**Kick-off: palletizing robot arm with carton gripper**

We supply builders of packing lines, who put our machines into their own cells. They are asking for a palletizing robot arm that arrives with a carton gripper and later takes tools of their own.

**Load**
- 140 kg at the tool flange, gripper included. The flange follows ISO 9409-1-125-6-M10.
- First job: cartons up to 30 kg, 420 to 480 mm wide, 500 mm long and 250 mm high. Their tops may be open, and they stand flat on the conveyor.
- The load stays level throughout. Loss of power or air must neither drop a carton nor let the arm sink.

**Working room**
- Pick from a conveyor 700 mm high, up to 2,400 mm from the robot's axis of turning.
- Stack on a pallet 1,100 mm square and 150 mm high, its middle 1,600 mm from that axis, up to 2,000 mm above the floor.
- Stations may stand anywhere round the full circle.
- The foot fits within 1,700 by 1,500 mm of floor. Everything that we deliver onto the floor weighs at most 2,100 kg.

**Duty**
- 600 cartons an hour, two shifts a day, repeating within 2 mm at the tool.
- Packing halls have board dust and spilled goods. Spills must be rinsed out without dismantling.

**Supply and rules**
- Three-phase 200 V, 6.5 kVA; air at 0.5 MPa.
- ISO 10218-1. The cell builder must be able to narrow the range of turning with fixed stops. He also provides the fence.

**Business**
- 300 a year.
- Works cost at most EUR 38,000, without the control cabinet.

Layout, processes and suppliers are open.

The designer's answer:

**Where the wrist has to go**

The cartons may be open, so suction on the lid is out. They stand flat, so a fork can't get under them. That leaves clamping two sides. With a frame, a slide and two jaws, the jaws' lower edges come 560 mm under the wrist's pivot. The posts leave 236 mm above those edges, so a 250 mm carton hangs about 20 mm below them. The lowest layer then puts the wrist at 150 + 580 = 730 mm above the floor. The top layer, carried in with 50 mm to spare, puts it at 1,750 + 50 + 580 = 2,380 mm.

A gantry would cover those heights, but not stations all round a circle. An arm that turns does. I set the shoulder 1,815 mm up and 310 mm forward of the turning axis, with a lower arm of 1,100 mm and a forearm of 1,450 mm. The far corner carton of the lowest layer lies about 1,930 mm out, and there the lower arm leans about 77° forward. I allow 82.5°. The conveyor at 2,400 mm asks about 67°. The greatest reach is about 2.7 m.

A column from floor to shoulder would be a very large casting. A welded table of hollow sections, 575 mm high, carries the lower third for much less money, and the cast column gets shorter.

**Keeping weight off the arm**

The obvious arm has a motor at the elbow and another to tilt the wrist. A drive big enough for the elbow weighs about 61 kg with its reducer, and at the end of the lower arm it adds 61 × 9.81 × 1.1 = 660 N·m at the shoulder. As shown below, I have 140 N·m to spare. So both big drives sit in the column, one in each cheek, on one axis. The far one turns the lower arm (J2). The near one turns a 385 mm crank (J3), and a push link parallel to the lower arm moves the forearm by a tail of the same 385 mm.

Levelling works the same way. Two rods and a bell crank at the elbow make two more parallelograms and hold the wrist upright. A tilt drive like that of the tool's turn weighs about 14 kg. The rods and the bell crank load the arm about as much, but they need no servo channel. The rods also serve the cost aim.

The push link runs on past the crank pin and carries a steel block of about 115 kg, its middle some 0.48 m behind the pin. It takes up to 115 × 9.81 × 0.48 = 540 N·m off J2, and by the crank up to 115 × 9.81 × 0.385 = 435 N·m off J3. A spring at the shoulder would help J2 only. The block needs room to swing, so the column is open at the back and has a box at its front.

**Torque, axis by axis**

Payload alone asks 140 × 9.81 × 1.1 = 1,510 N·m of J2 and 140 × 9.81 × 1.45 = 1,990 N·m of J3. With the linkage and the counterweight I estimate 2,950 and 2,500 N·m at worst. One type of 5 kW servo, of 24 N·m, serves all three large axes, at 80 % efficiency:

- J2: 24 × 161 × 0.8 = 3,090 N·m.
- J3: 24 × 141 × 0.8 = 2,700 N·m.
- J1, the turning axis: 24 × 130.5 × 0.8 = 2,500 N·m, with a peak of 7,500.

J2 and J3 share one reducer size in two ratios.

At 2.4 m the payload's inertia about J1 is 140 × 2.4² = 806 kg·m². With the structure I reckon 1,350. Peak torque would give 5.6 rad/s², or 13 m/s² at the load. I want the cast forearm to bear about 10 m/s² in constant use, so with full load at that reach the controller ramps at 4.2 rad/s². A quarter turn then takes about 1.2 s at up to 135°/s. Two of those leave 3.5 s of a 6 s cycle for lifting, lowering and clamping. Static tilt on J1's reducer is about 6 kN·m, and its bearings take 20.

J4 turns the tool with a 1.5 kW servo and 45:1: 4.8 × 45 × 0.8 = 170 N·m rated. Its peak of 500 N·m brings a load of 140 × 0.3² = 12.6 kg·m² to 400°/s in about 0.2 s. All four motors have spring-applied brakes. Without power J2's must hold 2,950 / 161 = 18 N·m; the supplier has to confirm that.

**Links and how they are made**

At 300 a year, sand castings suit the shapes with many seats: base, turntable, column and crank in ductile iron. Dies would not pay. The column's two reducer seats are sized in line, because a thin ball bearing between crank and lower arm ties the two outputs together.

The lower arm is simple enough to weld: a 175 mm square tube with 9 mm walls between a turned hub and boss, stress-relieved and then bored. Its section modulus is about 300 cm³, so J2's peak of 7,800 N·m gives only 26 MPa. The section is there for stiffness. Fatigue of its end welds, sideways swings included, has still to be worked out.

The forearm is cast in A356-T6 and weighs about 24 kg. Iron would add about 40 kg, or 430 N·m at J2, which I don't have. It runs beside the lower arm, so that the two can pass. Every sideways swing therefore bends the elbow shaft. At J1's peak I estimate 4.3 kN·m. On 70 mm that is 128 MPa, and about 230 MPa at the shoulder's root even with a 4 mm radius. The shaft is 42CrMo4, to be induction-hardened through that root; the model doesn't call for this yet. Elbow, crank pin, bell crank and wrist run on pairs of tapered rollers, set free of play by a nut, because plain bushes would wear into the 2 mm.

**The gripper**

One jaw is fixed. The other runs on two rails and is pulled by a 63 mm cylinder. Between the pads there are 377 to 537 mm. On the rod side the cylinder gives 2,803 mm² × 0.5 MPa = 1,400 N. With friction of 0.6 on both faces that holds 1,680 N, against 30 × 9.81 × 1.8 = 530 N for a carton in motion. A bistable valve and a non-return valve keep the jaws shut when power or air fails. A sensor looks through the sliding jaw for the carton.

**A full turn, with ten lines through the middle**

J1's motor stands beside the axis and drives a hollow reducer through 26 and 78 teeth, which leaves the middle free for cables and air. They twist as one bundle over about 0.65 m, from an insert in the tube's foot to a clamp in the column: 180° / 0.65 m = 280° a metre, for lines bought for 360. Beyond the column, the wrist's lines follow the rods in one conduit that unplugs as a unit.

A fixed stop would take its own width out of the circle. Instead a dog on the turntable tips a lever in the base, so J1 gets its full ±180° before the lever stops it. Twelve M12 threads in the base's rim take the cell builder's own stops.

Three holes drain the turntable's floor into the base. There one side hole takes a rinsing hose, and a lower one lets the water out.

**Putting it together**

Table, base, J1 reducer, turntable and column go up in that order. The lower arm is hoisted in with the crank, and both shoulder reducers are pushed in from outside. Push link, forearm, counterweight, bell crank, wrist, rods and gripper follow. A hand hole in the table reaches the J1 reducer's drain hose and the cable insert. Each reducer has a nipple on the motor's side and a way out for spent grease.

**Against the brief**

- 140 kg: missed, as the forearm is too weak for constant use. Nor is it shown that the drives bear it: 5 % in hand on J2 and 8 % on J3 rest on estimated loads, which must be recalculated from weighed parts. The reducer ratings are typical of their class, and the supplier must confirm them. The forearm's fatigue life is to be tested: at 10 m/s² sideways I estimate ±55 MPa beside the recess for the elbow shaft, in cast aluminium that bears about 60. Those 9 % are too little for a casting whose break would drop the load: before release its walls beside the recess must be thickened until the stress is at most 60 / 1.5 = 40 MPa, and it must pass that test. Where the metal goes, and how much, has to be worked out in a stress calculation of casting, shaft flange and screws together. Filling the hollow beside the recess won't do: it raises the section there from about 10.4 to 11.7 million mm⁴, or by 13 %, and 55 / 40 asks for 38 %. The model still has the walls without this thickening. Each added kilogram takes about 11 of J2's spare 140 N·m, itself an estimate, so J2's holding torque must be measured with the new casting.
- Tool flange: met, with six M10 on a 125 mm circle and an 80 mm recess.
- Cartons: met for width (377 to 537 mm), length (nothing closes the jaws' ends) and height (236 mm over the jaws' edges, the rest below), and for grip on calculation; whether open ones bear the 1,400 N is to be tested.
- Level load: met by the linkage, whose rods match their links at 1,100 and 1,450 mm.
- Loss of power or air: brakes and valves are in place; holding time to be tested.
- Conveyor and pallet: met, at 67° and 77° of 82.5° forward, and about 20° of 35° back for the top layer's nearest carton.
- Full circle: met, ±180°.
- Foot: met, 1,500 by 1,300 mm of 1,700 by 1,500.
- Mass: met on estimate, 1,250 + 580 + 50 = 1,880 kg of 2,100; to be weighed.
- 600 an hour, 2 mm, two shifts and 6.5 kVA: to be tested. First J1's motor heat and the supply's peak must be worked out: full-load ramps ask 1,350 × 4.2 = 5,670 N·m, against 2,500 rated, and up to 13 kW before losses.
- Rinsing: drains and hose hole are provided; to be tested.
- Board dust: pivots and rod bearings are sealed; wear of the gripper's rails is to be tested.
- ISO 10218-1: threads for stops are provided; conformity to be tested.
- Cost: not costed; it must be, against EUR 38,000, before release. One type of large motor for three axes, one shoulder reducer size, passive levelling, sand castings and the welded table serve it.

Some weak spots remain. Jaw and posts stand about 65 mm outside the carton, so clamped sides can't touch in a layer; the buyer has to be asked whether his stacks may have that gap. J2 and J3 limit each other, and the controller must keep the linkage within its angles. A full-speed crash crushes the buffers and bends J1's lever, which are then replaced. The linkage has no covers and relies on the fence.

design.py (build123d, millimetres) builds the pieces and their assembly, and ends with product, the parts list, where each made piece names the folder of its shop programs. Its other words: bodies: what moves as one, the first standing still; joins: how the copies of a body hold; joints: a tree, each at 0 in the pose drawn; stops: copies that meet at the end of a range; loops: pins that close a linkage; couples: gears, screws, belts and cables; followers: pushed along until they touch; cables: drawn only; order: each copy with the way it comes from, and how far; show: about six seconds of the product at work; stands: false if it is held, hung or bolted down; mounted: what a wall, door or bench holds; pushed: stays until it is moved on; yearly: how many are made in a year; spec: the ratings, loads, sizes and flows of such a product; drives: what moves each axis; tools: tool points with their payload; unit: two parts of one bought reducer or screw. Part 1 of 5:

FILE: design.py
"""Four-axis parallel-link palletizing robot on its pedestal, with a side-clamp carton gripper."""

from functools import cache
from math import atan2, cos, degrees, hypot, radians, sin, sqrt, tan
from typing import NamedTuple

from build123d import *


# ---------------------------------------------------------------- Features


PITCH = {3: 0.5, 4: 0.7, 5: 0.8, 6: 1, 8: 1.25, 10: 1.5, 12: 1.75, 16: 2, 20: 2.5}
CLEAR = {3: 3.4, 4: 4.5, 5: 5.5, 6: 6.6, 8: 9, 10: 11, 12: 13.5, 16: 17.5, 20: 22}
HEAD = {3: 5.5, 4: 7, 5: 8.5, 6: 10, 8: 13, 10: 16, 12: 18, 16: 24, 20: 30}  # ISO 4762
SUNK_HEAD = 2.24  # ISO 10642, in diameters
DRILL_POINT, PILOT_POINT = 0.18, 0.3  # heights of a 140 and a 118 degree point, in diameters; the second goes before a blind reamer
LEAD_IN = 0.8
EDGE_BREAK = 0.4  # at 45 degrees, on the cut edges that a hand or a lead meets
SLIP, WIDE_SLIP = 0.04, 0.2  # comes off a spigot, and off one over 200 across
GRIP, TIGHT = 0.01, 0.02  # goes on a shaft under a bearing ring (k5); comes off a seat that a ring is pressed into (N7)
DOWEL_PLAY = 0.1  # in the holes that slip over a pair of dowels
LIGHT_TIGHT = 0.05  # comes off such a seat in aluminium, which must still grip when warm (R7)
STOCK, WELD_STOCK = 4, 2  # on cast faces that are machined; on faces that are machined after welding
SKIN = 2  # of a cast face over its spot faces
VENT, VENT_OFF = 3, 100  # a hole in the far wall of each link's tube lets it breathe in welding and in the furnace; so far from its end
DRAFT, BLEND = 1.2, 4  # degrees; radius of a casting's inside corners
CENTRE = [(0, 0)]


class Holes(NamedTuple):
    """Equal holes at spots of a plane, from level start to level end along its normal.

    drill, sink (countersunk), ream and thread go through; tap, dowel and passage are blind;
    pocket is a flat-bottomed recess, and seat one that fits, with a lead-in."""

    kind: str
    d: float
    spots: list
    start: float
    end: float
    plane: Plane = Plane.XY

    @property
    def depth(self):
        return abs(self.end - self.start)

    @property
    def out(self):
        return self.plane.z_dir * (1 if self.start > self.end else -1)

    def points(self, level=None):
        return [self.plane.from_local_coords((x, y, self.start if level is None else level)) for x, y in self.spots]

    def places(self, level=None):
        """Where a screw sits in each hole."""
        return [Plane(p, x_dir=self.plane.x_dir, z_dir=self.out).location for p in self.points(level)]


class Round(NamedTuple):
    """A turned shape along z from start: steps of (diameter, level where it ends[, chamfer there]) outside and inside."""

    start: float
    outer: list
    bore: list = []
    edge: float = LEAD_IN

    @property
    def end(self):
        return self.outer[-1][1]


class Buffer(NamedTuple):
    """A round polyurethane buffer on a steel foot with a stud."""

    d: float
    height: float
    stud: int
    reach: float  # of the stud

    def hole(self, plane, spots=CENTRE):
        return Holes("tap", self.stud, spots, 0, -self.reach - 3, plane)


def polar(r, angle):
    return r * cos(radians(angle)), r * sin(radians(angle))


def spokes(d, angles):
    return [polar(d / 2, a) for a in angles]


def ring(d, count, first=0):
    return spokes(d, [first + 360 * k / count for k in range(count)])


def grid(xs, ys):
    return [(x, y) for x in xs for y in ys]


def both(v):
    return -v, v


def shifted(spots, by):
    return [(x + by[0], y + by[1]) for x, y in spots]


def outline(corners):
    """A sketch through corners (x, y[, radius])."""
    with BuildSketch() as sketch:
        Polygon(*[c[:2] for c in corners], align=None)
        for x, y, *radius in corners:
            if radius:
                fillet(sketch.vertices().sort_by_distance((x, y, 0))[0], radius[0])
    return sketch.sketch


def wrapped(circles):
    """A sketch drawn anticlockwise round circles (x, y, radius) like a belt; a negative radius is a hollow."""
    ways = []
    for (x0, y0, r0), (x1, y1, r1) in zip(circles, circles[1:] + circles[:1]):
        ways.append(degrees(atan2(y1 - y0, x1 - x0) - atan2(r1 - r0, sqrt((x1 - x0) ** 2 + (y1 - y0) ** 2 - (r1 - r0) ** 2))) - 90)
    on = lambda k, way: Vector(circles[k][:2]) + Vector(polar(circles[k][2], way))
    with BuildSketch() as sketch:
        with BuildLine():
            for k, way in enumerate(ways):
                sweep = (way - ways[k - 1]) % 360 - 360 * (circles[k][2] < 0)
                ThreePointArc(on(k, ways[k - 1]), on(k, way - sweep / 2), on(k, way))
                Line(on(k, way), on((k + 1) % len(circles), way))
        make_face()
    return sketch.sketch


def drafted(sketch, up, down, plane=Plane.XY, edge=0):
    """A cast body that leans in on both sides of its parting plane, with rounded rims."""
    with BuildPart() as part:
        for reach in (up, -down):
            if reach:
                extrude(plane * (sketch if reach > 0 else -sketch.face()), amount=abs(reach), taper=DRAFT)
        if edge:
            ends = part.faces().filter_by(plane).sort_by(Axis(plane.origin, plane.z_dir))
            fillet([e for face, reach in ((ends[-1], up), (ends[0], down)) if reach for e in face.edges()], edge)
    return part.part


def revolved(corners):
    """A body about z from corners (r, z[, radius])."""
    with BuildPart() as part:
        revolve(Plane.XZ * outline(corners), Axis.Z)
    return part.part


def contour(shape, inside=False):
    """The (r, z) line of a turned shape's outside or bore, with its edges broken."""
    steps, sign = (shape.bore, -1) if inside else (shape.outer, 1)
    line, z0, edges = [], shape.start, [shape.edge] + [own[0] if own else shape.edge for _, _, *own in steps]
    for k, (d, z1, *_) in enumerate(steps):
        ends = []
        for other, edge in ((k - 1, edges[k]), (k + 1, edges[k + 1])):
            rise = sign * (d - steps[other][0]) / 2 if 0 <= other < len(steps) else edge * 2
            ends.append(min(edge, rise) if d and rise > 0.2 else 0)
        line += [(d / 2 - sign * ends[0], z0)] * bool(ends[0]) + [(d / 2, z0 + ends[0]),
                                                                  (d / 2, z1 - ends[1])] + [(d / 2 - sign * ends[1], z1)] * bool(ends[1])
        z0 = z1
    return [p for k, p in enumerate(line) if not k or hypot(p[0] - line[k - 1][0], p[1] - line[k - 1][1]) > 1e-6]


def turn(shape):
    """Revolves a turned shape in the part that is being built."""
    inner = contour(shape, True) or [(0, shape.start), (0, shape.end)]
    revolve(Plane.XZ * outline(contour(shape) + inner[::-1]), Axis.Z)


def drilled_depth(holes):
    """How deep the drill's full diameter goes under a blind thread or dowel hole."""
    return holes.depth + (3 * PITCH[holes.d] if holes.kind == "tap" else 2)


def drill_size(holes):
    if holes.kind in ("tap", "thread"):
        return round(holes.d - PITCH[holes.d] + 0.01, 1)
    return {"ream": holes.d - 0.3, "dowel": holes.d - 0.3, "sink": CLEAR.get(holes.d)}.get(holes.kind, holes.d)


def cut(*patterns):
    """Cuts patterns of holes in the part that is being built."""
    for holes in patterns:
        r, core = holes.d / 2, drill_size(holes) / 2
        if holes.kind == "sink":
            wall = [(SUNK_HEAD * r, 0), (core, core - SUNK_HEAD * r), (core, -holes.depth)]
        elif holes.kind in ("seat", "ream", "dowel"):
            wall = [(r + LEAD_IN, 0), (r, -LEAD_IN), (r, -holes.depth)]
        else:
            wall = [(r, 0), (r, -holes.depth)]
        floor = [(0, -holes.depth)]
        if holes.kind in ("tap", "dowel"):
            point = 2 * core * (DRILL_POINT if holes.kind == "tap" else PILOT_POINT)
            floor = [(core, -holes.depth), (core, -drilled_depth(holes)), (0, -drilled_depth(holes) - point)]
        if holes.kind == "passage":
            floor = [(0, -holes.depth - holes.d * DRILL_POINT)]
        tool = revolved([(0, 0), *wall, *floor])
        with Locations(*holes.places()):
            add(tool, mode=Mode.SUBTRACT)


def break_mouths(*patterns):
    """Breaks the edge where each hole starts, in the part that is being built."""
    for holes in patterns:
        r = holes.d / 2
        tool = revolved([(0, 0), (r + EDGE_BREAK, 0), (r - EDGE_BREAK, -2 * EDGE_BREAK), (0, -2 * EDGE_BREAK)])
        with Locations(*holes.places()):
            add(tool, mode=Mode.SUBTRACT)


def break_rim(r, level, side, arcs=((0, 360),)):
    """Breaks the outer edge of a round face about z, which looks up (1) or down (-1), in the part that is being built."""
    wedge = outline([(r - EDGE_BREAK - 1, level + side), (r + 1, level - side * (EDGE_BREAK + 1)), (r + 1, level + side)])
    for first, last in arcs:
        revolve(Plane.XZ.rotated((0, 0, first)) * wedge, Axis.Z, last - first, mode=Mode.SUBTRACT)


def counterbored(size, spots, start, end, sunk=None, plane=Plane.XY):
    """A recess for a socket head, and the clearance hole under it."""
    floor = start + (sunk or size + 1) * (1 if end > start else -1)
    return Holes("pocket", HEAD[size] + 2 if size < 16 else HEAD[size] + 3, spots, start, floor, plane), Holes("drill", CLEAR[size], spots, start,
        end, plane)


def grease_holes(spots, start, end, plane=Plane.XY, size=6):
    """The thread of a nipple, or of an outlet's larger plug, and the passage under it."""
    return Holes("tap", size, spots, start, start + (10 if end > start else -10), plane), Holes("drill", size - 2, spots, start, end, plane)


def grease_outlet(r, face, level, outside):
    """A reducer's spent grease comes into its link at radius r on -x; it goes on to a level, and there out to a plug in the link's side."""
    return (*grease_holes(CENTRE, outside, r, radial((0, 0), 180, level), size=8),
            Holes("passage", 7, [(-r, 0)], face, level + (4 if level > face else -4)))


def radial(centre, angle, level):
    """A plane through an axis along z, which looks outward at an angle."""
    return Plane((*centre, level), x_dir=(0, 0, 1), z_dir=polar(1, angle))


def leaning(centre, angle, level, reach, way):
    """The same on a cast side at that reach, whose draft narrows it upward (1) or downward (-1)."""
    return Plane((*shifted([polar(reach, angle)], centre)[0], level), x_dir=polar(1, angle + 90), z_dir=(*polar(1, angle), way * tan(radians(DRAFT))))


def wall_pad(centre, level, angle):
    """An upright plane by a side wall, which looks along +x and so many degrees toward the middle plane."""
    inward = -1 if centre[1] > 0 else 1
    return Plane((*centre, level), x_dir=polar(1, inward * (angle + 90)), z_dir=polar(1, inward * angle))


def slab(sketch, start, end, plane=Plane.XY, mode=Mode.ADD):
    """Extrudes a sketch between two levels in the part that is being built."""
    extrude(plane.offset(min(start, end)) * sketch, amount=abs(end - start), mode=mode)


def rims(part, level, plane=Plane.XY):
    """The edges of a part that lie at a level."""
    return part.edges().filter_by(lambda e: all(abs(plane.to_local_coords(e @ k).Z - level) < 0.01 for k in (0, 0.4, 1)))


def flat_at(part, level, plane=Plane.XY):
    """The largest flat face of a part at a level."""
    return part.faces().filter_by(plane).filter_by(lambda f: abs(plane.to_local_coords(f.center()).Z - level) < 0.01).sort_by(SortBy.AREA)[-1]


def outer_rims(part, *levels):
    """The edges round such faces, without those of their holes."""
    return ShapeList(e for level in levels for e in flat_at(part, level).outer_wire().edges())


def circles(edges, *radii):
    """Those edges that are arcs of about these radii."""
    return edges.filter_by(GeomType.CIRCLE).filter_by(lambda e: any(abs(e.radius - r) < 2 for r in radii))


def disc(d, at=(0, 0)):
    with BuildSketch() as sketch:
        with Locations(at):
            Circle(d / 2)
    return sketch.sketch


def panel(x0, x1, y0, y1, radius=0):
    return outline([(x, y, radius) if radius else (x, y) for x, y in ((x0, y0), (x1, y0), (x1, y1), (x0, y1))])


def oval(length, width, x=0):
    return wrapped([(x + end, 0, width / 2) for end in both((length - width) / 2)])


def mirrored(right):
    """The corners of an outline's right half, and then those of its left."""
    return right + [(-x, *rest) for x, *rest in right[::-1]]


def plate(length, width, radius=0):
    return panel(*both(length / 2), *both(width / 2), radius)


def skim(level, side, plane=Plane.XY):
    """Machines away all that stands beyond a level, on its upper (1) or lower (-1) side."""
    slab(plate(5000, 5000), level, level + side * 60, plane, Mode.SUBTRACT)


# ---------------------------------------------------------------- Axes and pose
# Links are drawn in the plane of the arm: x along the link, z toward the near side, from the middle plane.

SIDE = Plane.XZ
CELL_ANGLE = 8  # pedestal and gripper stand square to the pallet
BASE_ANGLE = CELL_ANGLE - 45  # the connector plate faces a corner of the table
TABLE_Z = 575
SHOULDER_X, SHOULDER_Z = -310, TABLE_Z + 1240
LOWER_ARM, FOREARM, CRANK = 1100, 1450, 385
LOWER_ANGLE, FORE_ANGLE = 126.5, 41
TAIL_BEND = -7.5  # of the crank and the forearm's tail against the forearm
REAR_LEVER, FRONT_LEVER = (248, 130), (-180, 150)  # sides of the two levelling loops
TAIL = polar(CRANK, TAIL_BEND)
PAYLOAD = 140
# Buffers are met at these angles of the lower arm, of the forearm, and between lower arm and crank
ARM_STOPS, FORE_STOPS, LOOP_STOPS = (54, 173.5), (-16, 106), (39, 151)
ZERO_PIN, SLIM_ZERO_PIN, ZERO_R, ZERO_ANGLES = 8, 6, 155, (-25, 5)  # the last two place the holes of J2 and J3 about the shoulder



class Servo(NamedTuple):
    flange: float
    corner: float  # diameter over the flange's corners
    plate: float
    pilot: float
    circle: float
    screw: int
    shaft: float
    reach: float  # of the shaft, from the flange
    collar: float  # diameter of the shaft's shoulder
    key: tuple  # DIN 6885: width, height, length
    end_screw: int
    body: float  # lengths from the flange: to the end of the frame, the brake and the encoder's cap
    brake: float
    length: float


MAIN = Servo(176, 233, 18, 114.3, 200, 12, 35, 52, 45, (10, 8, 32), 10, 135, 165, 200)
SMALL = Servo(130, 165, 12, 110, 145, 8, 22, 45, 30, (8, 7, 25), 6, 105, 130, 160)
PILOT_H, COLLAR_H = 4, 10
J1_UNIT, J2_RATIO, J3_RATIO, J4_RATIO = 43.5, 161, 141, 45

ELBOW_BEARING = (70, 110, 25, 19)  # 32014: bore, outside, width, width of the cup
PIVOT_BEARING = (50, 80, 20, 15.5)  # 32010
EYE_BEARING = (45, 85, 28)  # BS2-2209-2RS
ROD_BEARING = (25, 47, 12)  # 6005-2RS
CRANK_BEARING = (150, 190, 20)  # 61830 C3
ELBOW_SEAL, PIVOT_SEAL, INPUT_SEAL, TUBE_SEAL, WRIST_SEAL = (90, 115, 12), (60, 85, 8), (50, 68, 8), (70, 85, 8), (32, 45, 7)
ELBOW_NUT, PIVOT_NUT, FORK_NUT = (70, 92, 14.5), (50, 68, 12.9), (45, 62, 12.3)  # GUK, with a nylon insert
PLATE_RING, CARRIER_RINGS, SWIVEL_RING, TUBE_RING, WRIST_RING = (222, 3), ((172, 3), (108, 3)), (355, 3), (75, 2), (123, 2)  # O-rings: bore, cord
OUTLET_RING = (7, 1.5)
SQUEEZED = 0.77  # share of its cord that an O-ring keeps
POWER_CABLE, WRIST_CABLE, SIGNAL_CABLE, SENSOR_CABLE, AIR_HOSE, CONDUIT, COUPLING = 14, 10, 7, 4, 10, 28, 46  # the conduit is 23 inside
CLIP_T, CLIP_THREAD = 2, 12  # P-clips: their band, and the depth tapped for them
# What each kind of clip closes on: (x, z, diameter) from its screw. Its size is that of their girth or just under, so its lining grips them.
MOTOR_LINES = [(16, 9, POWER_CABLE), (26.5, 9, SIGNAL_CABLE)]
RETURN_LINES = [(23, 21.5, SIGNAL_CABLE), (16, 13.5, POWER_CABLE), (23, 5.5, SIGNAL_CABLE), (30, 13.5, POWER_CABLE)]  # those of J1 and J3
ARM_LINES = [(19.5, 17, WRIST_CABLE), (12.5, 12, SIGNAL_CABLE), (19.5, 7, AIR_HOSE), (26.5, 12, SIGNAL_CABLE)]
TOOL_LINES = [(14, 15.5, SIGNAL_CABLE), (14, 7, AIR_HOSE)]
SENSOR_LINE, CONDUIT_LINE, COUPLING_LINE = [[(d / 2 + 9, d / 2 + CLIP_T, d)] for d in (SENSOR_CABLE, CONDUIT, COUPLING)]
# The buffers hold an axis that is jogged into them or sinks with its brake freed. A crash at full speed crushes them and bends J1's lever:
# these are changed, and castings and reducer are inspected.
ARM_BUFFER, STOP_BUFFER, CRANK_BUFFER = Buffer(80, 40, 12, 18), Buffer(60, 40, 10, 14), Buffer(60, 80, 10, 14)
NOSE_BUFFER, DOG_BUFFER, FORE_BUFFER = Buffer(48, 12, 10, 14), Buffer(40, 12, 10, 14), Buffer(60, 15, 10, 14)


class Shell(NamedTuple):
    """A circular panel socket: its thread, its square flange and the pitch of its screws."""

    d: float
    flange: float
    pitch: float

    @property
    def spots(self):
        return grid(both(self.pitch / 2), both(self.pitch / 2))


POWER_SHELL, HYBRID_SHELL, WRIST_PLUG, SIGNAL_PLUG = Shell(40, 55, 43), Shell(50, 64, 50), 23, 20

# ---------------------------------------------------------------- Pedestal

FLOOR_PLATE, FLOOR_CORNER = (1500, 1300, 20), 10
PAD, PAD_T, PAD_SHIFT, PAD_PITCH = 250, 20, 32.5, 170
LEG, LEG_WALL, LEG_X, LEG_Y = 150, 6, 360, 305
RAIL, RAIL_WALL, RAIL_Z, RAIL_OFFSET = (50, 100), 4, 305, 36
TABLE = (960, 870, 25)  # what welding leaves uneven is shimmed out under the base's ears
LEG_Z = FLOOR_PLATE[2] + PAD_T
LEG_LENGTH = TABLE_Z - TABLE[2] - LEG_Z
LEG_SPOTS = grid(both(LEG_X), both(LEG_Y))
PAD_PLACES = [Pos(sx * (LEG_X + PAD_SHIFT), sy * (LEG_Y + PAD_SHIFT), FLOOR_PLATE[2]) * Rot(0, 0, a)
              for sx, sy, a in ((-1, -1, 180), (-1, 1, 90), (1, -1, 270), (1, 1, 0))]
PAD_HOLES = Holes("drill", 20, grid(both(PAD_PITCH / 2), both(PAD_PITCH / 2))[1:], PAD_T, 0)
PAD_BOLT_PLACES = [pad * bolt for pad in PAD_PLACES for bolt in PAD_HOLES.places()]
FLOOR_THREADS = Holes("thread", 16, [tuple(p.position)[:2] for p in PAD_BOLT_PLACES], FLOOR_PLATE[2], 0)
FLOOR_ANCHORS = Holes("drill", 22, grid(both(680), both(580)), FLOOR_PLATE[2], 0)
BASE_CIRCLE, BASE_PAIR = 800, 9  # four pairs of screws, each so many degrees off an ear's middle
EAR_ANGLES = [45, 135, 225, 315]
BASE_SCREW_ANGLES = [a + b for a in EAR_ANGLES for b in both(BASE_PAIR)]
BASE_DOWEL_ANGLES = EAR_ANGLES[::2]
TABLE_THREADS = Holes("thread", 20, spokes(BASE_CIRCLE, [a + BASE_ANGLE - CELL_ANGLE for a in BASE_SCREW_ANGLES]), TABLE[2], 0)
TABLE_DOWELS = Holes("ream", 16, spokes(BASE_CIRCLE, [a + BASE_ANGLE - CELL_ANGLE for a in BASE_DOWEL_ANGLES]), TABLE[2], 0)

# ---------------------------------------------------------------- Base, from its underside

BASE_R, BASE_H, BASE_WALL = 360, 280, 18
EAR_REACH, EAR_WIDTH, EAR_T = 428, 210, 26
DECK_Z, DECK_T, DECK_R, MOUTH_R = 130, 30, 236, 284
WEEP_ANGLE, WEEP_LEVELS = 322, (137, 205)  # two holes through a thick rib: the lower drains the cone round the reducer, the upper takes a rinsing hose
BASE_RIBS, RIM_T = {0: 14, 45: 14, 90: 14, 135: 14, 225: 14, WEEP_ANGLE: 28}, 28  # angle and thickness of each
PORT_FACE, PORT_BOSS, PORT_Z = 375, (404, 215), 112
PORT_WINDOW, PORT_PLATE = (330, 130), (396, 186, 5)
GASKET_T, GASKET_FITTED = 2, 1.6
EARTH_PAD = (24, 150, 280)  # behind the window: diameter, height, distance from the axis
SWIVEL_SPIGOT, SWIVEL_FLANGE, SWIVEL_CARRIER = 380, (440, 30), 372
SWIVEL_SPOTS = ring(410, 16, 11.25)
PORT_SPOTS = grid((-184, -60, 60, 184), both(79))
BASE_SCREWS = counterbored(20, spokes(BASE_CIRCLE, BASE_SCREW_ANGLES), EAR_T, 0, sunk=12)
BASE_DOWELS = Holes("ream", 16 + DOWEL_PLAY, spokes(BASE_CIRCLE, BASE_DOWEL_ANGLES), 0, EAR_T)
DECK_FACE = Holes("pocket", SWIVEL_FLANGE[0] + 8, CENTRE, DECK_Z + STOCK, DECK_Z)
DECK_BORE = Holes("seat", SWIVEL_SPIGOT, CENTRE, DECK_Z, DECK_Z - DECK_T)
DECK_THREADS = Holes("thread", 12, SWIVEL_SPOTS, DECK_Z, DECK_Z - DECK_T)
BASE_WEEPS = Holes("drill", 12, grid(WEEP_LEVELS, [0]), BASE_R + 1, DECK_FACE.d / 2 - 2, radial((0, 0), WEEP_ANGLE, 0))
PORT_THREADS = Holes("tap", 6, shifted(PORT_SPOTS, (0, PORT_Z)), PORT_FACE, PORT_FACE - 13, SIDE)
BASE_EARTH = Holes("tap", 5, [(0, EARTH_PAD[1])], EARTH_PAD[2], EARTH_PAD[2] - 8, SIDE)

# J1's stop: the turntable's dog tips a lever against either flank of a recess in the drum, so that J1 makes a full turn and no more
# The lever yields at 8.6 kN m, some 65 kN at its nose, and then wraps round the flank's shoulder. The arm's 4.5 kJ at full speed, reach and load,
# with the drive still pushing, bend it 30 to 40 degrees, 12 degrees of J1. Even lying on the ledge, its head stands in the dog's way.
TOGGLE_R, TOGGLE_Z, TOGGLE_T, TOGGLE_NECK, TOGGLE_TILT = 311, 80, 40, 50, 22  # the first two place its inner face and its pivot
TOGGLE_NOSE, TOGGLE_EYE_R, TOGGLE_BLEND = (30, 246, 18), 45, 16  # each nose: its middle from the pivot, and its radius
TOGGLE_PLANE = Plane((-TOGGLE_R, 0, TOGGLE_Z), x_dir=(0, -1, 0), z_dir=(-1, 0, 0))
TOGGLE_BORE = Holes("seat", 50, CENTRE, TOGGLE_T, 0)
TRUNNION = Round(0, [(TOGGLE_BORE.d - 0.3, TOGGLE_T + 0.5)])  # milled out of the drum's wall
TOGGLE_CRADLE = Holes("pocket", 2 * TOGGLE_EYE_R + 18, CENTRE, BASE_R + 3 - TOGGLE_R, 0, TOGGLE_PLANE)
TOGGLE_THREAD, TOGGLE_WASHER = Holes("tap", 16, CENTRE, TRUNNION.end, TRUNNION.end - 24, TOGGLE_PLANE), (17.5, 56, 5)
RECESS_FOOT, RECESS_LEDGE, RECESS_SHOULDER = 30, 155, 70  # two heights over the pivot, and a radius
RECESS_BACK = leaning((0, 0), 180, TOGGLE_Z, TOGGLE_R - 2, 1)
RECESS_WALL, RECESS_BLOCK = TOGGLE_R - 24, (200, 195)  # the wall behind it: its inner face; width and height from which it joins the cone
RIM_CIRCLE = 642
RIM_THREADS = Holes("tap", 12, spokes(RIM_CIRCLE, [s * a + b for s in (1, -1) for a in (45, 90, 135) for b in both(4)]), BASE_H,
                    BASE_H - 18)  # for the user's stops, which narrow J1's range (ISO 10218-1)
SWIVEL_ZERO_R = 306
BASE_ZERO = Holes("dowel", SLIM_ZERO_PIN, [(SWIVEL_ZERO_R, 0)], BASE_H, BASE_H - 12)
DRAIN_ANGLE, DRAIN_Z = 68, 45  # where the swivel reducer's spent grease comes out
BASE_DRAIN = Holes("thread", 12, CENTRE, BASE_R + 2.5, BASE_R - BASE_WALL, radial((0, 0), DRAIN_ANGLE, DRAIN_Z))
# The drain's hose is pushed on, and changed, through a hand hole in the table under both of its ends
HAND_HOLE = Holes("drill", 200, [polar(225, DRAIN_ANGLE + BASE_ANGLE - CELL_ANGLE)], TABLE[2], 0)
HAND_COVER, HAND_COVER_SPOTS = (250, 3), ring(226, 4)
HAND_COVER_SCREWS = Holes("drill", CLEAR[6], HAND_COVER_SPOTS, -HAND_COVER[1], 0)
HAND_HOLE_THREADS = Holes("tap", 6, shifted(HAND_COVER_SPOTS, HAND_HOLE.spots[0]), 0, 12)
BATTERY, BATTERY_PITCH = (70, 32, 20), 82  # its box is on the drum's far side, and opens from outside
BATTERY_PAD, BATTERY_Z = (110, BASE_R + 6, 110), 75  # width, reach at the foot, height
BATTERY_SEAT = leaning((0, 0), 90, BATTERY_Z, BATTERY_PAD[1] - (BATTERY_Z + STOCK) * tan(radians(DRAFT)), 1)
BATTERY_THREADS = Holes("tap", 4, grid(both(BATTERY_PITCH / 2), [0]), 0, -9, BATTERY_SEAT)
BATTERY_WAY = Holes("drill", 10, [(22, 0)], 0, -26, BATTERY_SEAT)

SOCKET_SPOTS, SOCKET_SHELLS = [(x, -8) for x in (-120, -50, 70, 135)], [POWER_SHELL] * 3 + [HYBRID_SHELL]
SOCKET_FLANGE_T, SOCKET_ENDS, GLAND_END = 4, (-24, 20), -50
CODINGS, CODING_CIRCLE, PLUG_SLANT = (80, 110, 140), 26, -125  # angles between the two key pins of J1, J2 and J3: each plug fits its own socket only
AIR_SPOT = (12, -30)
BOARD, BOARD_AT = (100, 40, 1.6), (-85, 42)
BOARD_SPOTS, BOARD_HOLE = grid(both(45), both(15)), 3.2
BOARD_INLET, BOARD_OUTLET = (34, 0), (-20, 12)
STANDOFF = 12
PLATE_HOLES = Holes("drill", CLEAR[6], PORT_SPOTS, PORT_PLATE[2], 0)
PLATE_SOCKETS = [Holes("drill", shell.d + 0.5, [at], PORT_PLATE[2], 0) for at, shell in zip(SOCKET_SPOTS, SOCKET_SHELLS)]
PLATE_SOCKET_THREADS = Holes("thread", 4, [p for at, shell in zip(SOCKET_SPOTS, SOCKET_SHELLS) for p in shifted(shell.spots, at)], PORT_PLATE[2], 0)
PLATE_AIR = Holes("drill", 16.2, [AIR_SPOT], PORT_PLATE[2], 0)
PLATE_EARTH = Holes("thread", 5, [(150, 42)], 0, PORT_PLATE[2])
PLATE_STANDOFFS = Holes("thread", 3, shifted(BOARD_SPOTS, BOARD_AT), 0, PORT_PLATE[2])

# ---------------------------------------------------------------- Swivel drive, from the reducer's carrier face

CARRIER_H = 60  # above the deck
CARRIER_Z = TABLE_Z + DECK_Z + CARRIER_H
SWIVEL_FOOT = -125
MODULE, PINION_TEETH, GEAR_TEETH, BACKLASH = 2.5, 26, 78, 0.25
PINION_AT = (-MODULE * (PINION_TEETH + GEAR_TEETH) / 2, 0)
GEAR_Z, GEAR_T, GEAR_PILOT = 18, 24, 84
GEAR_SPOTS = ring(107, 6)
GEAR_SCREWS = Holes("sink", 8, GEAR_SPOTS, GEAR_Z + GEAR_T, GEAR_Z)
HUB_R, DISH_R, DISH_WALL, DISH_FLOOR, DISH_H, DISH_LIP = 196, 278, 28, 72, 145, 5
CHAMBER_H, CHAMBER_R, PINION_ROOM, BOLT_BOSS_R = 46, 162, 44, 19
DISH_SIDE = [(HUB_R + 2, 26, 10), (250, 44, 20), (DISH_R - 2, 95, 10)]
LOBE_R, LOBE_T, FOOT_CIRCLE = 22, 19, 570
CARRIER_CIRCLE, CARRIER_ANGLES = 290, [side * a for side in (-1, 1) for a in range(128, 15, -28)]
CARRIER_SPOTS = spokes(CARRIER_CIRCLE, CARRIER_ANGLES)
FOOT_SPOTS = ring(FOOT_CIRCLE, 16)
FOOT_DOWEL_SPOTS = ring(2 * DISH_R - DISH_WALL, 2, 101.25)
DISH_PILOT = Holes("seat", SWIVEL_CARRIER, CENTRE, -DISH_LIP, 0)
DISH_FACE = Holes("pocket", 472, CENTRE, DISH_FLOOR + STOCK, DISH_FLOOR)
DISH_SCREWS = counterbored(16, CARRIER_SPOTS, DISH_FLOOR, 0)
DISH_TUBE_SEAL = Holes("seat", TUBE_SEAL[1], CENTRE, DISH_FLOOR, DISH_FLOOR - 20)
DISH_TUBE_WAY = Holes("pocket", TUBE_SEAL[0] + 4, CENTRE, DISH_TUBE_SEAL.end, CHAMBER_H)
DISH_MOTOR_PILOT = Holes("seat", MAIN.pilot, [PINION_AT], DISH_FLOOR, DISH_FLOOR - PILOT_H - 1)
DISH_PINION_WAY = Holes("pocket", 76, [PINION_AT], DISH_MOTOR_PILOT.end, CHAMBER_H)
DISH_MOTOR_THREADS = Holes("tap", MAIN.screw, shifted(ring(MAIN.circle, 4, 45), PINION_AT), DISH_FLOOR, DISH_FLOOR - 17)
DISH_GREASE, DISH_VENT = [Holes("thread", size, spokes(160, [a]), DISH_FLOOR, CHAMBER_H) for size, a in ((6, 45), (8, -45))]
DISH_CLIP_THREAD = Holes("tap", 5, [(40, -200)], DISH_FLOOR, DISH_FLOOR - CLIP_THREAD)
DISH_DRAINS = Holes("drill", 14, ring(456, 3), DISH_FLOOR, DISH_SIDE[0][1])  # what falls into the column runs on into the base's cone
DOG, DOG_H, DOG_HALF, DOG_RELIEF = [(262, 66), (SWIVEL_ZERO_R, 38), (356, 29, 4)], 50, 25, 16  # half of its plan; it is milled on both sides
DOG_BUFFER_AT = (TOGGLE_R + DOG_BUFFER.d / 2, DISH_H - DOG_BUFFER.d / 2)
DOG_THREAD = Holes("thread", DOG_BUFFER.stud, [DOG_BUFFER_AT], DOG_HALF, -DOG_HALF, SIDE.rotated((0, 0, BASE_ANGLE)))
DOG_ZERO = Holes("ream", SLIM_ZERO_PIN, [polar(SWIVEL_ZERO_R, BASE_ANGLE)], DISH_H, DISH_H - DOG_H)
DISH_THREADS = Holes("tap", 12, FOOT_SPOTS, DISH_H, DISH_H - LOBE_T - 4)
DISH_DOWELS = Holes("dowel", 12, FOOT_DOWEL_SPOTS, DISH_H, DISH_H - 14)
CENTRE_GEAR = Round(GEAR_Z, [(MODULE * (GEAR_TEETH + 2), GEAR_Z + GEAR_T)], [(GEAR_PILOT, GEAR_Z + GEAR_T)])
PINION = Round(GEAR_Z - 1, [(MODULE * (PINION_TEETH + 2), GEAR_Z + GEAR_T + 1), (54, DISH_FLOOR - COLLAR_H)], [(MAIN.shaft, DISH_FLOOR - COLLAR_H)])
KEYWAY_RISE = 3.3  # DIN 6885
PINION_WASHER = Round(0, [(48, 5)], [(CLEAR[MAIN.end_screw], 5)], 0.5)
TUBE_BORE, TUBE_FOOT, TUBE_TOP = 62, SWIVEL_FOOT - 6, DISH_FLOOR - 4
# J1 twists its lines as one bundle, from an insert that grips them in the tube's foot, and shuts it, to a clamp in the column.
INSERT_SEAT, INSERT_TOP, INSERT_T, INSERT_SQUEEZE = 64, TUBE_FOOT + 38, 20, 1
BUNDLE_D, BUNDLE_BEND = 45, 4 * POWER_CABLE  # the second: radius of its middle in the fixed bend under the insert
BUNDLE_LINES = [(*polar((BUNDLE_D - d) / 2, a), d) for a, d in (
    (120, POWER_CABLE), (60, POWER_CABLE), (345, SIGNAL_CABLE), (162, SIGNAL_CABLE), (16, SIGNAL_CABLE),
    (305, WRIST_CABLE), (266, SIGNAL_CABLE), (197, AIR_HOSE), (234, SIGNAL_CABLE))] + [(0, 0, POWER_CABLE)]
# The liner is slit, so that it is pinched in and out by hand, and its bead snaps into a groove of the tube
LINER_SLIT, BEAD_D, BEAD_GROOVE = 3, 62.8, 63.2
BEAD_ENDS, BEAD_LEDGE = (6, 10), 5.8  # from the tube's mouth
CABLE_TUBE = Round(TUBE_FOOT, [(110, SWIVEL_FOOT), (TUBE_SEAL[0], TUBE_TOP)],
                   [(INSERT_SEAT, INSERT_TOP, 0.3), (TUBE_BORE, TUBE_TOP - BEAD_ENDS[1]), (BEAD_GROOVE, TUBE_TOP - BEAD_LEDGE, 0),
                    (TUBE_BORE, TUBE_TOP)], 1.2)
TUBE_SCREWS = Holes("drill", CLEAR[6], ring(94, 4, 45), CABLE_TUBE.start, SWIVEL_FOOT)
LINER_LENGTH = 99  # from the tube's top, where the bundle leans out over its funnel
TUBE_LINER = Round(-LINER_LENGTH, [(TUBE_BORE - SLIP, -BEAD_ENDS[1]), (BEAD_D, -BEAD_ENDS[0], 0), (TUBE_BORE - SLIP, 0), (72, 8, 0.5)], [(56, 8, 6)])
COLLAR_TOP = DISH_FLOOR + 12  # a collar keeps what lies on the turntable's floor out of the tube and its seal
TUBE_COLLAR = Round(DISH_TUBE_SEAL.end + TUBE_SEAL[2], [(TUBE_SEAL[1] + 0.06, DISH_FLOOR - 1), (82, COLLAR_TOP)], [(77, COLLAR_TOP)], 0.5)

# ---------------------------------------------------------------- Column, from the shoulder's height

FOOT_Z = CARRIER_Z + DISH_H - SHOULDER_Z
COLUMN_R, COLUMN_WALL, CHEEK_WALL, FOOT_R, FOOT_T = 262, 15, 18, 300, 20
COLUMN_ROOM = (-570, 320, 210)  # in front of, behind and above all of it
BOX_HALF, SLOT_HALF, BOX_BLEND = 208, 192, 150
CHEEK_Z, CHEEK_SLOPE_Z = -221, -312  # the cheeks swell out of the box between these
GUSSET_X, GUSSET_T, GUSSET_H = 165, 18, 75
TOP_Z, NOSE_X = 62, -499
COLUMN_SIDE = [(-457, -1000), (330, -1000), (330, -800), (192, -640, 60), (137, -415, 400), (105, -215, 400), (70, -50, 200), (114, TOP_Z + 9, 16),
               (-167, TOP_Z + 9, 30),
               (-217, 162, 135), (-403, 162, 135), (-454, TOP_Z + 3, 14), (NOSE_X, TOP_Z + 3, 18), (NOSE_X, -50, 30), (-525, -105, 45),
               (-457, -195, 40)]
BOX_SIDE = [(-457, -584, 20), (-258, -788, 20), (0, -788), (0, -200), (-457, -200)]
BOX_INSIDE = [(-438, -576, 20), (-250, -769, 20), (0, -769)]
LEDGE_SEAT, REST_SEAT = ((-445, -150), 136), ((-414, -200), -22)  # of J2's front and rear buffer on the front wall: middle, normal
LEDGE_ENDS, REST_ENDS = (-130, 42), (-88, 64)  # along each seat
WINDOW_Z = -790  # sill of the opening that the counterweight swings through
CHEEK_HOLLOW = [(-497, -103, 8), (-438, -186), (-438, -330), (0, -330), (0, TOP_Z - 45), (SHOULDER_X, TOP_Z - 45)]
# The front wall's head ties the two reducers' rings together. A slightly wider web carries it across each hollow to ring and cheek
WEB_MARGIN, WEB_BLEND, SLOT_BLEND = 14, 12, 6
SHOULDER_AT = [(SHOULDER_X, 0)]
REDUCER_FLANGE, REDUCER_SPIGOT, REDUCER_CARRIER, REDUCER_LENGTH = (288, 24), 238, 198, 128
REDUCER_FACE = 246  # of its flange, from the middle plane
OUTPUT_FACE = REDUCER_FACE - REDUCER_LENGTH
OUTPUT_PILOT = (100, 6)
RING_CIRCLE = 258
RING_SPOTS = ring(RING_CIRCLE, 16, 11.25) + ring(RING_CIRCLE, 4)
OUTPUT_CIRCLE = 150
OUTPUT_SPOTS, OUTPUT_DOWEL_SPOT = spokes(OUTPUT_CIRCLE, [a + b for a in (0, 120, 240) for b in (-26, 0, 26)]), ring(OUTPUT_CIRCLE, 1, 60)
CABLE_PLATE, CABLE_PLATE_AT, CABLE_PLATE_PITCH = (68, 104, 3), (-36, -148), (44, 84)  # it is split through its grommets
CABLE_WINDOW, CABLE_WINDOW_DEPTH = (56, 66, 10), 25  # the motor's plugs pass it
CABLE_PLATE_SPOTS = grid(both(CABLE_PLATE_PITCH[0] / 2), both(CABLE_PLATE_PITCH[1] / 2))
GROMMET_SPOTS, GROMMET_HOLE = [(0, -16), (0, 16)], 24
CHEEK_Y = (COLUMN_R + SLOT_HALF) / 2
CHEEK_HOLES = [(Holes("pocket", REDUCER_FLANGE[0] + 2, SHOULDER_AT, s * COLUMN_R, s * (REDUCER_FACE - REDUCER_FLANGE[1]), SIDE),
                Holes("seat", REDUCER_SPIGOT, SHOULDER_AT, s * (REDUCER_FACE - REDUCER_FLANGE[1]), s * SLOT_HALF, SIDE),
                Holes("thread", 10, shifted(RING_SPOTS, SHOULDER_AT[0]), s * (REDUCER_FACE - REDUCER_FLANGE[1]), s * SLOT_HALF, SIDE),
                Holes("ream", ZERO_PIN, shifted([polar(ZERO_R, ZERO_ANGLES[s > 0])], SHOULDER_AT[0]), s * COLUMN_R, s * SLOT_HALF, SIDE),
                Holes("tap", 5, shifted(CABLE_PLATE_SPOTS, CABLE_PLATE_AT), s * COLUMN_R, s * (COLUMN_R - 9), SIDE)) for s in (1, -1)]
RING_EXITS = [threads._replace(start=threads.end, end=threads.start) for _, _, threads, *_ in CHEEK_HOLES]  # open between the cheeks
FOOT_HOLES = Holes("drill", CLEAR[12], FOOT_SPOTS, FOOT_Z, FOOT_Z + FOOT_T)
FOOT_LANDS = [(-45, 45), (67.5, 112.5), (135, 225), (247.5, 292.5)]  # arcs between the gussets, faced for the bolts' heads
LAND_R, LAND_WIDTH, LAND_H = FOOT_R + 8, 72, 10
LAND_EDGES = [(first - 4, last + 4) for first, last in FOOT_LANDS]  # the arcs of the foot's rim that they take in
FOOT_DOWELS = Holes("dowel", 12 + DOWEL_PLAY, FOOT_DOWEL_SPOTS, FOOT_Z, FOOT_Z + 13)
EYE_BOLT_THREADS = [Holes("tap", 16, grid([x], both(CHEEK_Y)), z, z - 30) for x, z in ((-474, TOP_Z - 6), (60, TOP_Z))]
EYE_BOLT_FACES = [Holes("pocket", 37, eyes.spots, TOP_Z + 10, eyes.start) for eyes in EYE_BOLT_THREADS]
LEDGE, REST = [Plane((x, 0, z), x_dir=(0, 1, 0), z_dir=(cos(radians(a)), 0, sin(radians(a)))) for (x, z), a in (LEDGE_SEAT, REST_SEAT)]
NOSE = Plane((NOSE_X + CHEEK_Y * tan(radians(DRAFT)), -CHEEK_Y, 0), x_dir=(0, 0, 1), z_dir=polar(-1, DRAFT))
NOSE_THREAD = NOSE_BUFFER.hole(NOSE)

CLIP_PAD_D, CLIP_PAD_R, CLIP_PAD_WAY, CLIP_PAD_DEPTH = 22, 230, 55, 60  # pads inside the barrel, which look toward the rear opening
CONDUIT_PAD = polar(CLIP_PAD_R, 108)
COUPLING_PAD, = shifted([polar((CONDUIT - COUPLING) / sqrt(2), -CLIP_PAD_WAY - 45)], CONDUIT_PAD)  # it sets the coupling in line with the conduit
CLIP_PADS = [wall_pad(at, z, CLIP_PAD_WAY) for at, z in ((polar(CLIP_PAD_R, 88), -380), (polar(CLIP_PAD_R, -88), -690), (polar(CLIP_PAD_R, 56), -690),
                                                         (COUPLING_PAD, -390), (CONDUIT_PAD, -260))]
CLIP_PAD_THREADS = [Holes("tap", 5, CENTRE, 0, -CLIP_THREAD, pad) for pad in CLIP_PADS]
# J1's bundle leans out to the far wall. It turns freely in a guide, which keeps it beside the counterweight's sweep, and is held in a clamp.
# Both are two blocks and a cover of DIN 3015-1, size 6, on a cast shelf
BLOCK, BLOCK_BORE, BLOCK_COVER_T, BLOCK_SPOTS = (86, 30, 33), 54, 3, grid(both(33), [0])
BUNDLE_AT, BUNDLE_LEVELS = polar(185, 95), (-665, -540)
SHELVES = [wall_pad(BUNDLE_AT, z, CLIP_PAD_WAY).offset(-BLOCK[2]) for z in BUNDLE_LEVELS]
SHELF_THREADS = [Holes("tap", 6, BLOCK_SPOTS, 0, -14, shelf) for shelf in SHELVES]

MOTOR_PLATE_T, MOTOR_PLATE_SPIGOT = 26, (212, 5)
MOTOR_PLATE = Round(-MOTOR_PLATE_T, [(REDUCER_FLANGE[0], 0), (MOTOR_PLATE_SPIGOT[0] - SLIP, MOTOR_PLATE_SPIGOT[1])],
                    [(MAIN.pilot, PILOT_H + 1 - MOTOR_PLATE_T), (INPUT_SEAL[1], -2), (INPUT_SEAL[0] + 6, MOTOR_PLATE_SPIGOT[1])])
MOTOR_PLATE_HOLES = Holes("drill", CLEAR[10], RING_SPOTS, -MOTOR_PLATE_T, 0)
MOTOR_PLATE_THREADS = Holes("tap", MAIN.screw, ring(MAIN.circle, 4, 45), -MOTOR_PLATE_T, 15 - MOTOR_PLATE_T)
MOTOR_PLATE_GREASE = grease_holes([(-99, 0)], -MOTOR_PLATE_T, MOTOR_PLATE_SPIGOT[1])


def on_seat(seat, along, above=0):
    """A point (x, z) along a buffer's seat in the column, or so far above it."""
    return tuple(Vector(seat[0]) + Vector(polar(along, seat[1] - 90)) + Vector(polar(above, seat[1])))[:2]


def from_arm(point, angle):
    """A point (x, z) of the column, as the lower arm sees it at that angle."""
    return tuple((Vector(point) - Vector(SHOULDER_AT[0])).rotate(Axis.Z, -angle))[:2]


# ---------------------------------------------------------------- Pivots (insides

CAP_D, CAP_T, CAP_SPIGOT = 108, 12, 3
CONE_DEPTH = 10  # of a cone's back under its housing's face
CAP_SPOTS = ring(93, 4, 45)
PIVOT_CAP = Round(-CAP_SPIGOT, [(PIVOT_BEARING[1] - 0.1, 0), (CAP_D, CAP_T, 2)], [(PIVOT_NUT[1] + 4, 6), (0, CAP_T)], 0.3)
CAP_SCREWS = counterbored(5, CAP_SPOTS, CAP_T, 0)
PIN_FLANGE, PIN_CIRCLE, PIN_PILOT, PIN_ROOT = 100, 78, 40, 1  # the last: the radius at both ends of the collar
PIN_SPOTS = ring(PIN_CIRCLE, 8, 22.5)
SCREWED_END = 14  # thread that stands out of a pair of bearings
PIVOT_WAIST = 72  # bore of the shoulder between the two cups
PIVOT_CORE = PIVOT_WAIST - 2 * STOCK


class Pivot(NamedTuple):
    """Holes for two tapered rollers, back to back: each cup is pressed in from its own side against a shoulder, and the cones slide on the pin."""

    outer: Holes
    waist: Holes
    seal: Holes
    inner: Holes
    threads: Holes

    @property
    def collar(self):
        """Where the pin's collar meets the inner cone."""
        return self.seal.start - self.seal.out.Z * CONE_DEPTH

    @property
    def span(self):
        """Over the two cones' backs."""
        return abs(self.seal.start - self.outer.start) - 2 * CONE_DEPTH

    def journal(self, level):
        """Steps of a pin from its collar on: the bearings' seat and the locknut's thread, M50 x 1.5."""
        end = level + self.span
        return [(PIVOT_BEARING[0] - GRIP, end - 4), (PIVOT_NUT[0] - 2.4, end - 1), (PIVOT_NUT[0], end + SCREWED_END)]


def pivot_holes(spots, cap_face, seal_face, tight):
    way, seat = 1 if seal_face > cap_face else -1, PIVOT_BEARING[1] - tight
    deep, seal_floor = way * (CONE_DEPTH + PIVOT_BEARING[2]), seal_face - way * PIVOT_SEAL[2]
    return Pivot(Holes("seat", seat, spots, cap_face, cap_face + deep), Holes("pocket", PIVOT_WAIST, spots, cap_face + deep, seal_face - deep),
                 Holes("seat", PIVOT_SEAL[1], spots, seal_face, seal_floor), Holes("seat", seat, spots, seal_floor, seal_face - deep),
                 Holes("tap", 5, shifted(CAP_SPOTS, spots[0]), cap_face, cap_face + way * 12))


def pivot_grease(centre, angle, level, r, bore=PIVOT_WAIST):
    """A way in between the bearings; the seals' lips point outward, and let the spent grease out."""
    return grease_holes(CENTRE, r, bore / 2 - 1, radial(centre, angle, level))


# ---------------------------------------------------------------- Lower arm

ARM_TUBE, ARM_WALL, ARM_CORNER = 175, 9, 14
ARM_NEAR = 62
ARM_MIDDLE = (ARM_NEAR - OUTPUT_FACE) / 2
HUB_D, BOSS_D = 230, 200
ARM_ENDS = (83, LOWER_ARM - 61)  # of the sawn tube: its flat walls make a V with hub and boss
ARM_BEVEL = 7  # 45 degrees, on the saddled walls
ARM_VENT = Holes("drill", VENT, [(ARM_ENDS[0] + VENT_OFF, 0)], -ARM_TUBE / 2, ARM_WALL - ARM_TUBE / 2)
FLOAT = 1  # behind the crank's bearing, whose outer ring slides: the two reducers set its place
SHOULDER_HUB = Round(-OUTPUT_FACE - WELD_STOCK, [(HUB_D, ARM_NEAR)], [(80, 50 - OUTPUT_FACE), (CRANK_BEARING[1] - 10, ARM_NEAR)])  # as welded in
HUB_PILOT = Holes("seat", OUTPUT_PILOT[0], CENTRE, -OUTPUT_FACE, OUTPUT_PILOT[1] + 1 - OUTPUT_FACE)
HUB_SEAT = Holes("seat", CRANK_BEARING[1] + TIGHT, CENTRE, ARM_NEAR, ARM_NEAR - CRANK_BEARING[2] - FLOAT)
HUB_THREADS = Holes("tap", 16, OUTPUT_SPOTS, -OUTPUT_FACE, 34 - OUTPUT_FACE)
HUB_DOWEL = Holes("dowel", 12 + DOWEL_PLAY, OUTPUT_DOWEL_SPOT, -OUTPUT_FACE, 15 - OUTPUT_FACE)
HUB_OUTLET = grease_outlet(OUTPUT_CIRCLE / 2, -OUTPUT_FACE, 26 - OUTPUT_FACE, HUB_D / 2)
ELBOW_CONES = (ARM_NEAR - 12, -90)  # outer faces of the two bearings
ELBOW_BACKS = (ELBOW_CONES[0] - ELBOW_BEARING[2], ELBOW_CONES[1] + ELBOW_BEARING[2])  # of their cups
ELBOW_WAIST = 100
ELBOW_BOSS = Round(-OUTPUT_FACE - WELD_STOCK, [(BOSS_D, ARM_NEAR)], [(ELBOW_WAIST, ARM_NEAR)])  # as welded in
ELBOW_MOUTHS = [Holes("seat", ELBOW_SEAL[1], CENTRE, *levels) for levels in ((ARM_NEAR, ARM_NEAR - ELBOW_SEAL[2]), (-OUTPUT_FACE, ELBOW_CONES[1] + 2))]
ELBOW_SEATS = [Holes("seat", ELBOW_BEARING[1] - TIGHT, CENTRE, mouth.end, back) for mouth, back in zip(ELBOW_MOUTHS, ELBOW_BACKS)]
ELBOW_GREASE = pivot_grease((0, 0), 0, sum(ELBOW_BACKS) / 2, BOSS_D / 2, ELBOW_WAIST)
RETAINER_T, RETAINER_SPOTS = 6, ring(136, 6)
BOSS_THREADS = Holes("tap", 6, RETAINER_SPOTS, -OUTPUT_FACE, 14 - OUTPUT_FACE)
ELBOW_RETAINER = Round(-OUTPUT_FACE - RETAINER_T, [(154, -OUTPUT_FACE), (ELBOW_SEAL[1] - SLIP, 8 - OUTPUT_FACE)],
                       [(PIVOT_SEAL[1], PIVOT_SEAL[2] - RETAINER_T - OUTPUT_FACE), (PIVOT_SEAL[1] - 9, 8 - OUTPUT_FACE)], 0.5)
RETAINER_SCREWS = Holes("sink", 6, RETAINER_SPOTS, ELBOW_RETAINER.start, -OUTPUT_FACE)
# J2's lugs lie flat on their buffers at the stops: one under the tube, and one on the hub, beside the counterweight's sweep
STOP_FACE = [from_arm(on_seat(LEDGE_SEAT, along, ARM_BUFFER.height), ARM_STOPS[1]) for along in (80, -48)]
STOP_LUG, STOP_LUG_T = [STOP_FACE[0], (305, ARM_TUBE / 2 - 15), (305, ARM_TUBE / 2 + 5), (*STOP_FACE[1], 6)], ARM_BUFFER.d
REST_LUG = [(*from_arm(on_seat(REST_SEAT, along, STOP_BUFFER.height + behind), ARM_STOPS[0]), *r)
            for along, behind, *r in ((-125, 0), (35, 0, 4), (35, 25, 8), (-175, 80))]
REST_LUG_Z, REST_LUG_T = 4 - OUTPUT_FACE, 40
REST_LUG_ZERO = Holes("ream", ZERO_PIN, [polar(ZERO_R, ZERO_ANGLES[0] - LOWER_ANGLE)], 0, REST_LUG_T)
LEDGE_THREAD = ARM_BUFFER.hole(LEDGE, [(-ARM_MIDDLE, 0)])
REST_THREAD = STOP_BUFFER.hole(REST, [(STOP_BUFFER.d / 2 - REST_LUG_Z - REST_LUG_T - 2, 0)])

# ---------------------------------------------------------------- Crank, push link and counterweight

CRANK_T, CRANK_BOSS, CRANK_HUB_R, CRANK_END_R = 48, 118, 112, 66
CRANK_PIN_AT = [(CRANK, 0)]
CRANK_PIVOT = pivot_holes(CRANK_PIN_AT, OUTPUT_FACE - CRANK_BOSS, OUTPUT_FACE, TIGHT)
CRANK_GREASE = pivot_grease(CRANK_PIN_AT[0], 0, 48, CRANK_END_R - 8)
CRANK_PILOT = Holes("seat", OUTPUT_PILOT[0], CENTRE, OUTPUT_FACE, OUTPUT_FACE - OUTPUT_PILOT[1] - 1)
CRANK_THREADS = Holes("tap", 16, OUTPUT_SPOTS, OUTPUT_FACE, OUTPUT_FACE - 33)
CRANK_PAD, CRANK_WEB, CRANK_POCKET = 6, 14, [(175, 0, 62), (265, 0, 48)]
CRANK_CORE = 84
CRANK_DOWEL = Holes("dowel", 12 + DOWEL_PLAY, [(x, -y) for x, y in OUTPUT_DOWEL_SPOT], OUTPUT_FACE, OUTPUT_FACE - 15)
CRANK_ZERO = Holes("ream", ZERO_PIN, [polar(ZERO_R, ZERO_ANGLES[1] - FORE_ANGLE - TAIL_BEND)], OUTPUT_FACE - CRANK_PAD, OUTPUT_FACE - CRANK_T)
CRANK_OUTLET = grease_outlet(OUTPUT_CIRCLE / 2, OUTPUT_FACE, OUTPUT_FACE - 26, CRANK_HUB_R)
# J3's stops: two horns on the hub meet buffers on both sides of the column's front wall. Even with its buffer crushed to the foot, one keeps the
# counterweight off that wall and J1's motor, and the other keeps the front rod off the elbow's boss
HORN_SEATS = [(REST_SEAT, -52, 1), (LEDGE_SEAT, 10, -1)]  # each buffer's place along its seat, and the way that leads outward there
HORN, HORN_BLEND = [(-150, 0), (25, 0, 8), (21, 34, 14), (-150, 85)], 16  # outward from the buffer's middle, and behind its face
CRANK_HORNS = [[(*from_arm(on_seat(seat, along + out * x, FORE_BUFFER.height + y), stop + TAIL_BEND), *r) for x, y, *r in HORN[::-out]]
               for (seat, along, out), stop in zip(HORN_SEATS, FORE_STOPS)]
HORN_THREADS = [FORE_BUFFER.hole(plane, [((CRANK_PAD + CRANK_T) / 2 - OUTPUT_FACE, -along)]) for plane, (_, along, _) in zip((REST, LEDGE), HORN_SEATS)]
# The drive loop's two buffers meet the lower arm's back: one on the crank's boss as it closes, one on the fork pin as it opens
LOOP_REACH = [CRANK * sin(radians(a)) - ARM_TUBE / 2 - buffer.height for a, buffer in zip(LOOP_STOPS, (CRANK_BUFFER, STOP_BUFFER))]
LOOP_LEVEL, LOOP_PAD_WIDTH = 30, 76
CRANK_SEAT = leaning(CRANK_PIN_AT[0], 90 + LOOP_STOPS[0], LOOP_LEVEL, LOOP_REACH[0], -1)
CRANK_BUFFER_THREAD = CRANK_BUFFER.hole(CRANK_SEAT)
WEB_HOLES = Holes("drill", 9, grid((160, 270), both(24)), OUTPUT_FACE - CRANK_PAD, OUTPUT_FACE - CRANK_PAD - CRANK_WEB)  # for the fixture
CRANK_SPIGOT, CRANK_JOURNAL = (ARM_NEAR - CRANK_BEARING[2], ARM_NEAR), CRANK_BEARING[0] + 2 * GRIP
PUSH_TUBE, PUSH_WALL, PUSH_CORNER, PUSH_MIDDLE = (80, 40), 4, 8, 150
PUSH_FAR, PUSH_NEAR = PUSH_MIDDLE - PUSH_TUBE[1] / 2, PUSH_MIDDLE + PUSH_TUBE[1] / 2
PUSH_SEAM, EYE_D = 390, 110
# The tube goes over a tongue of the tail, which backs the root of a bevelled butt weld
TONGUE, ROOT_GAP, PUSH_BEVEL = (28, 69, 30.4), 1.5, 3  # length, width, thickness; the last is on the walls that are saddled for the eye
# Its long edges are chamfered for the inside corners of a cold-formed section (EN 10219). In the jig the tube's far wall lies on it,
# and the 1.5 that is left on the other three sides takes the section's tolerance and its seam.
TONGUE_CHAMFER, TONGUE_FAR = 3.5, PUSH_FAR + PUSH_WALL + 0.1
TONGUE_FACES = (TONGUE_FAR, TONGUE_FAR + TONGUE[2])
TONGUE_CUT = (PUSH_SEAM + TONGUE_CHAMFER + 1, TONGUE[1] / 2 + 0.5, TONGUE_CHAMFER + 0.5)  # where the chamfer mill's point stops, and how deep it is
PUSH_ENDS = (PUSH_SEAM + ROOT_GAP, LOWER_ARM - 41)
PUSH_VENT = Holes("drill", VENT, [(PUSH_ENDS[1] - VENT_OFF, 0)], -PUSH_TUBE[1] / 2, PUSH_WALL - PUSH_TUBE[1] / 2)
PUSH_NECK = [(PUSH_SEAM + TONGUE[0], TONGUE[1] / 2), (PUSH_SEAM, TONGUE[1] / 2), (PUSH_SEAM - 7, TONGUE[1] / 2 + 7)]
PUSH_TAIL = [*PUSH_NECK, (110, 50, 300), (-20, 62, 70), (-148, -14, 120), (-312, -48, 300), (-590, -42, 24), (-592, -172, 40), (-503, -240, 110),
             (-416, -248, 110), (-325, -192, 20), (-308, -164, 20), (-28, -122, 60), (35, -84, 40), (175, -98, 200), (312, -85, 30),
             *[(x, -y) for x, y in PUSH_NECK[::-1]]]
WEIGHT_SPOTS = grid((-560, -380), (-150, -75))
PIN_SEAT = Holes("seat", PIN_FLANGE, CENTRE, PUSH_FAR, PUSH_FAR + 8)
PIN_SCREWS = counterbored(10, PIN_SPOTS, PUSH_NEAR, PIN_SEAT.end, sunk=12)
WEIGHT_SCREWS = counterbored(16, WEIGHT_SPOTS, PUSH_NEAR, PUSH_FAR, sunk=18)
PUSH_DOWELS = Holes("dowel", 16 + DOWEL_PLAY, grid((-515, -425), [-112]), PUSH_FAR, PUSH_FAR + 18)
CRANK_COLLAR = PIN_SEAT.end - CRANK_PIVOT.collar
CRANK_PIN = Round(0, [(PIN_FLANGE - SLIP, 17), (PIVOT_SEAL[0], CRANK_COLLAR), *CRANK_PIVOT.journal(CRANK_COLLAR)])
CRANK_PIN_THREADS = Holes("thread", 10, PIN_SPOTS, 0, CRANK_PIN.outer[0][1])
WEIGHT_SIDE = [(-325, -20, 20), (-435, 50, 60), (-515, 122, 30), (-600, 130, 20), (-586, -44, 100), (-586, -168, 40), (-500, -232, 100),
               (-420, -238, 100), (-335, -180, 30)]
WEIGHT_T = 200
WEIGHT_THREADS = Holes("tap", 16, WEIGHT_SPOTS, PUSH_FAR, PUSH_FAR - 32)
WEIGHT_DOWELS = Holes("dowel", 16, PUSH_DOWELS.spots, PUSH_FAR, PUSH_FAR - 24)
EYE_HALF, EYE_SEAT = EYE_BEARING[2] / 2, EYE_BEARING[1] - TIGHT
PUSH_EYE = Round(-PUSH_TUBE[1] / 2 - 2, [(EYE_D, PUSH_TUBE[1] / 2 + 2)],
                 [(EYE_BEARING[1] - 8, -EYE_HALF), (EYE_SEAT, EYE_HALF), (88.5, EYE_HALF + 3.15), (EYE_SEAT, PUSH_TUBE[1] / 2 + 2)], 0.3)

# ---------------------------------------------------------------- Forearm, from the elbow

FORE_WIDTH, FORE_HALF, FORE_WALL, FORK_GAP = 90, 61, 9, 54
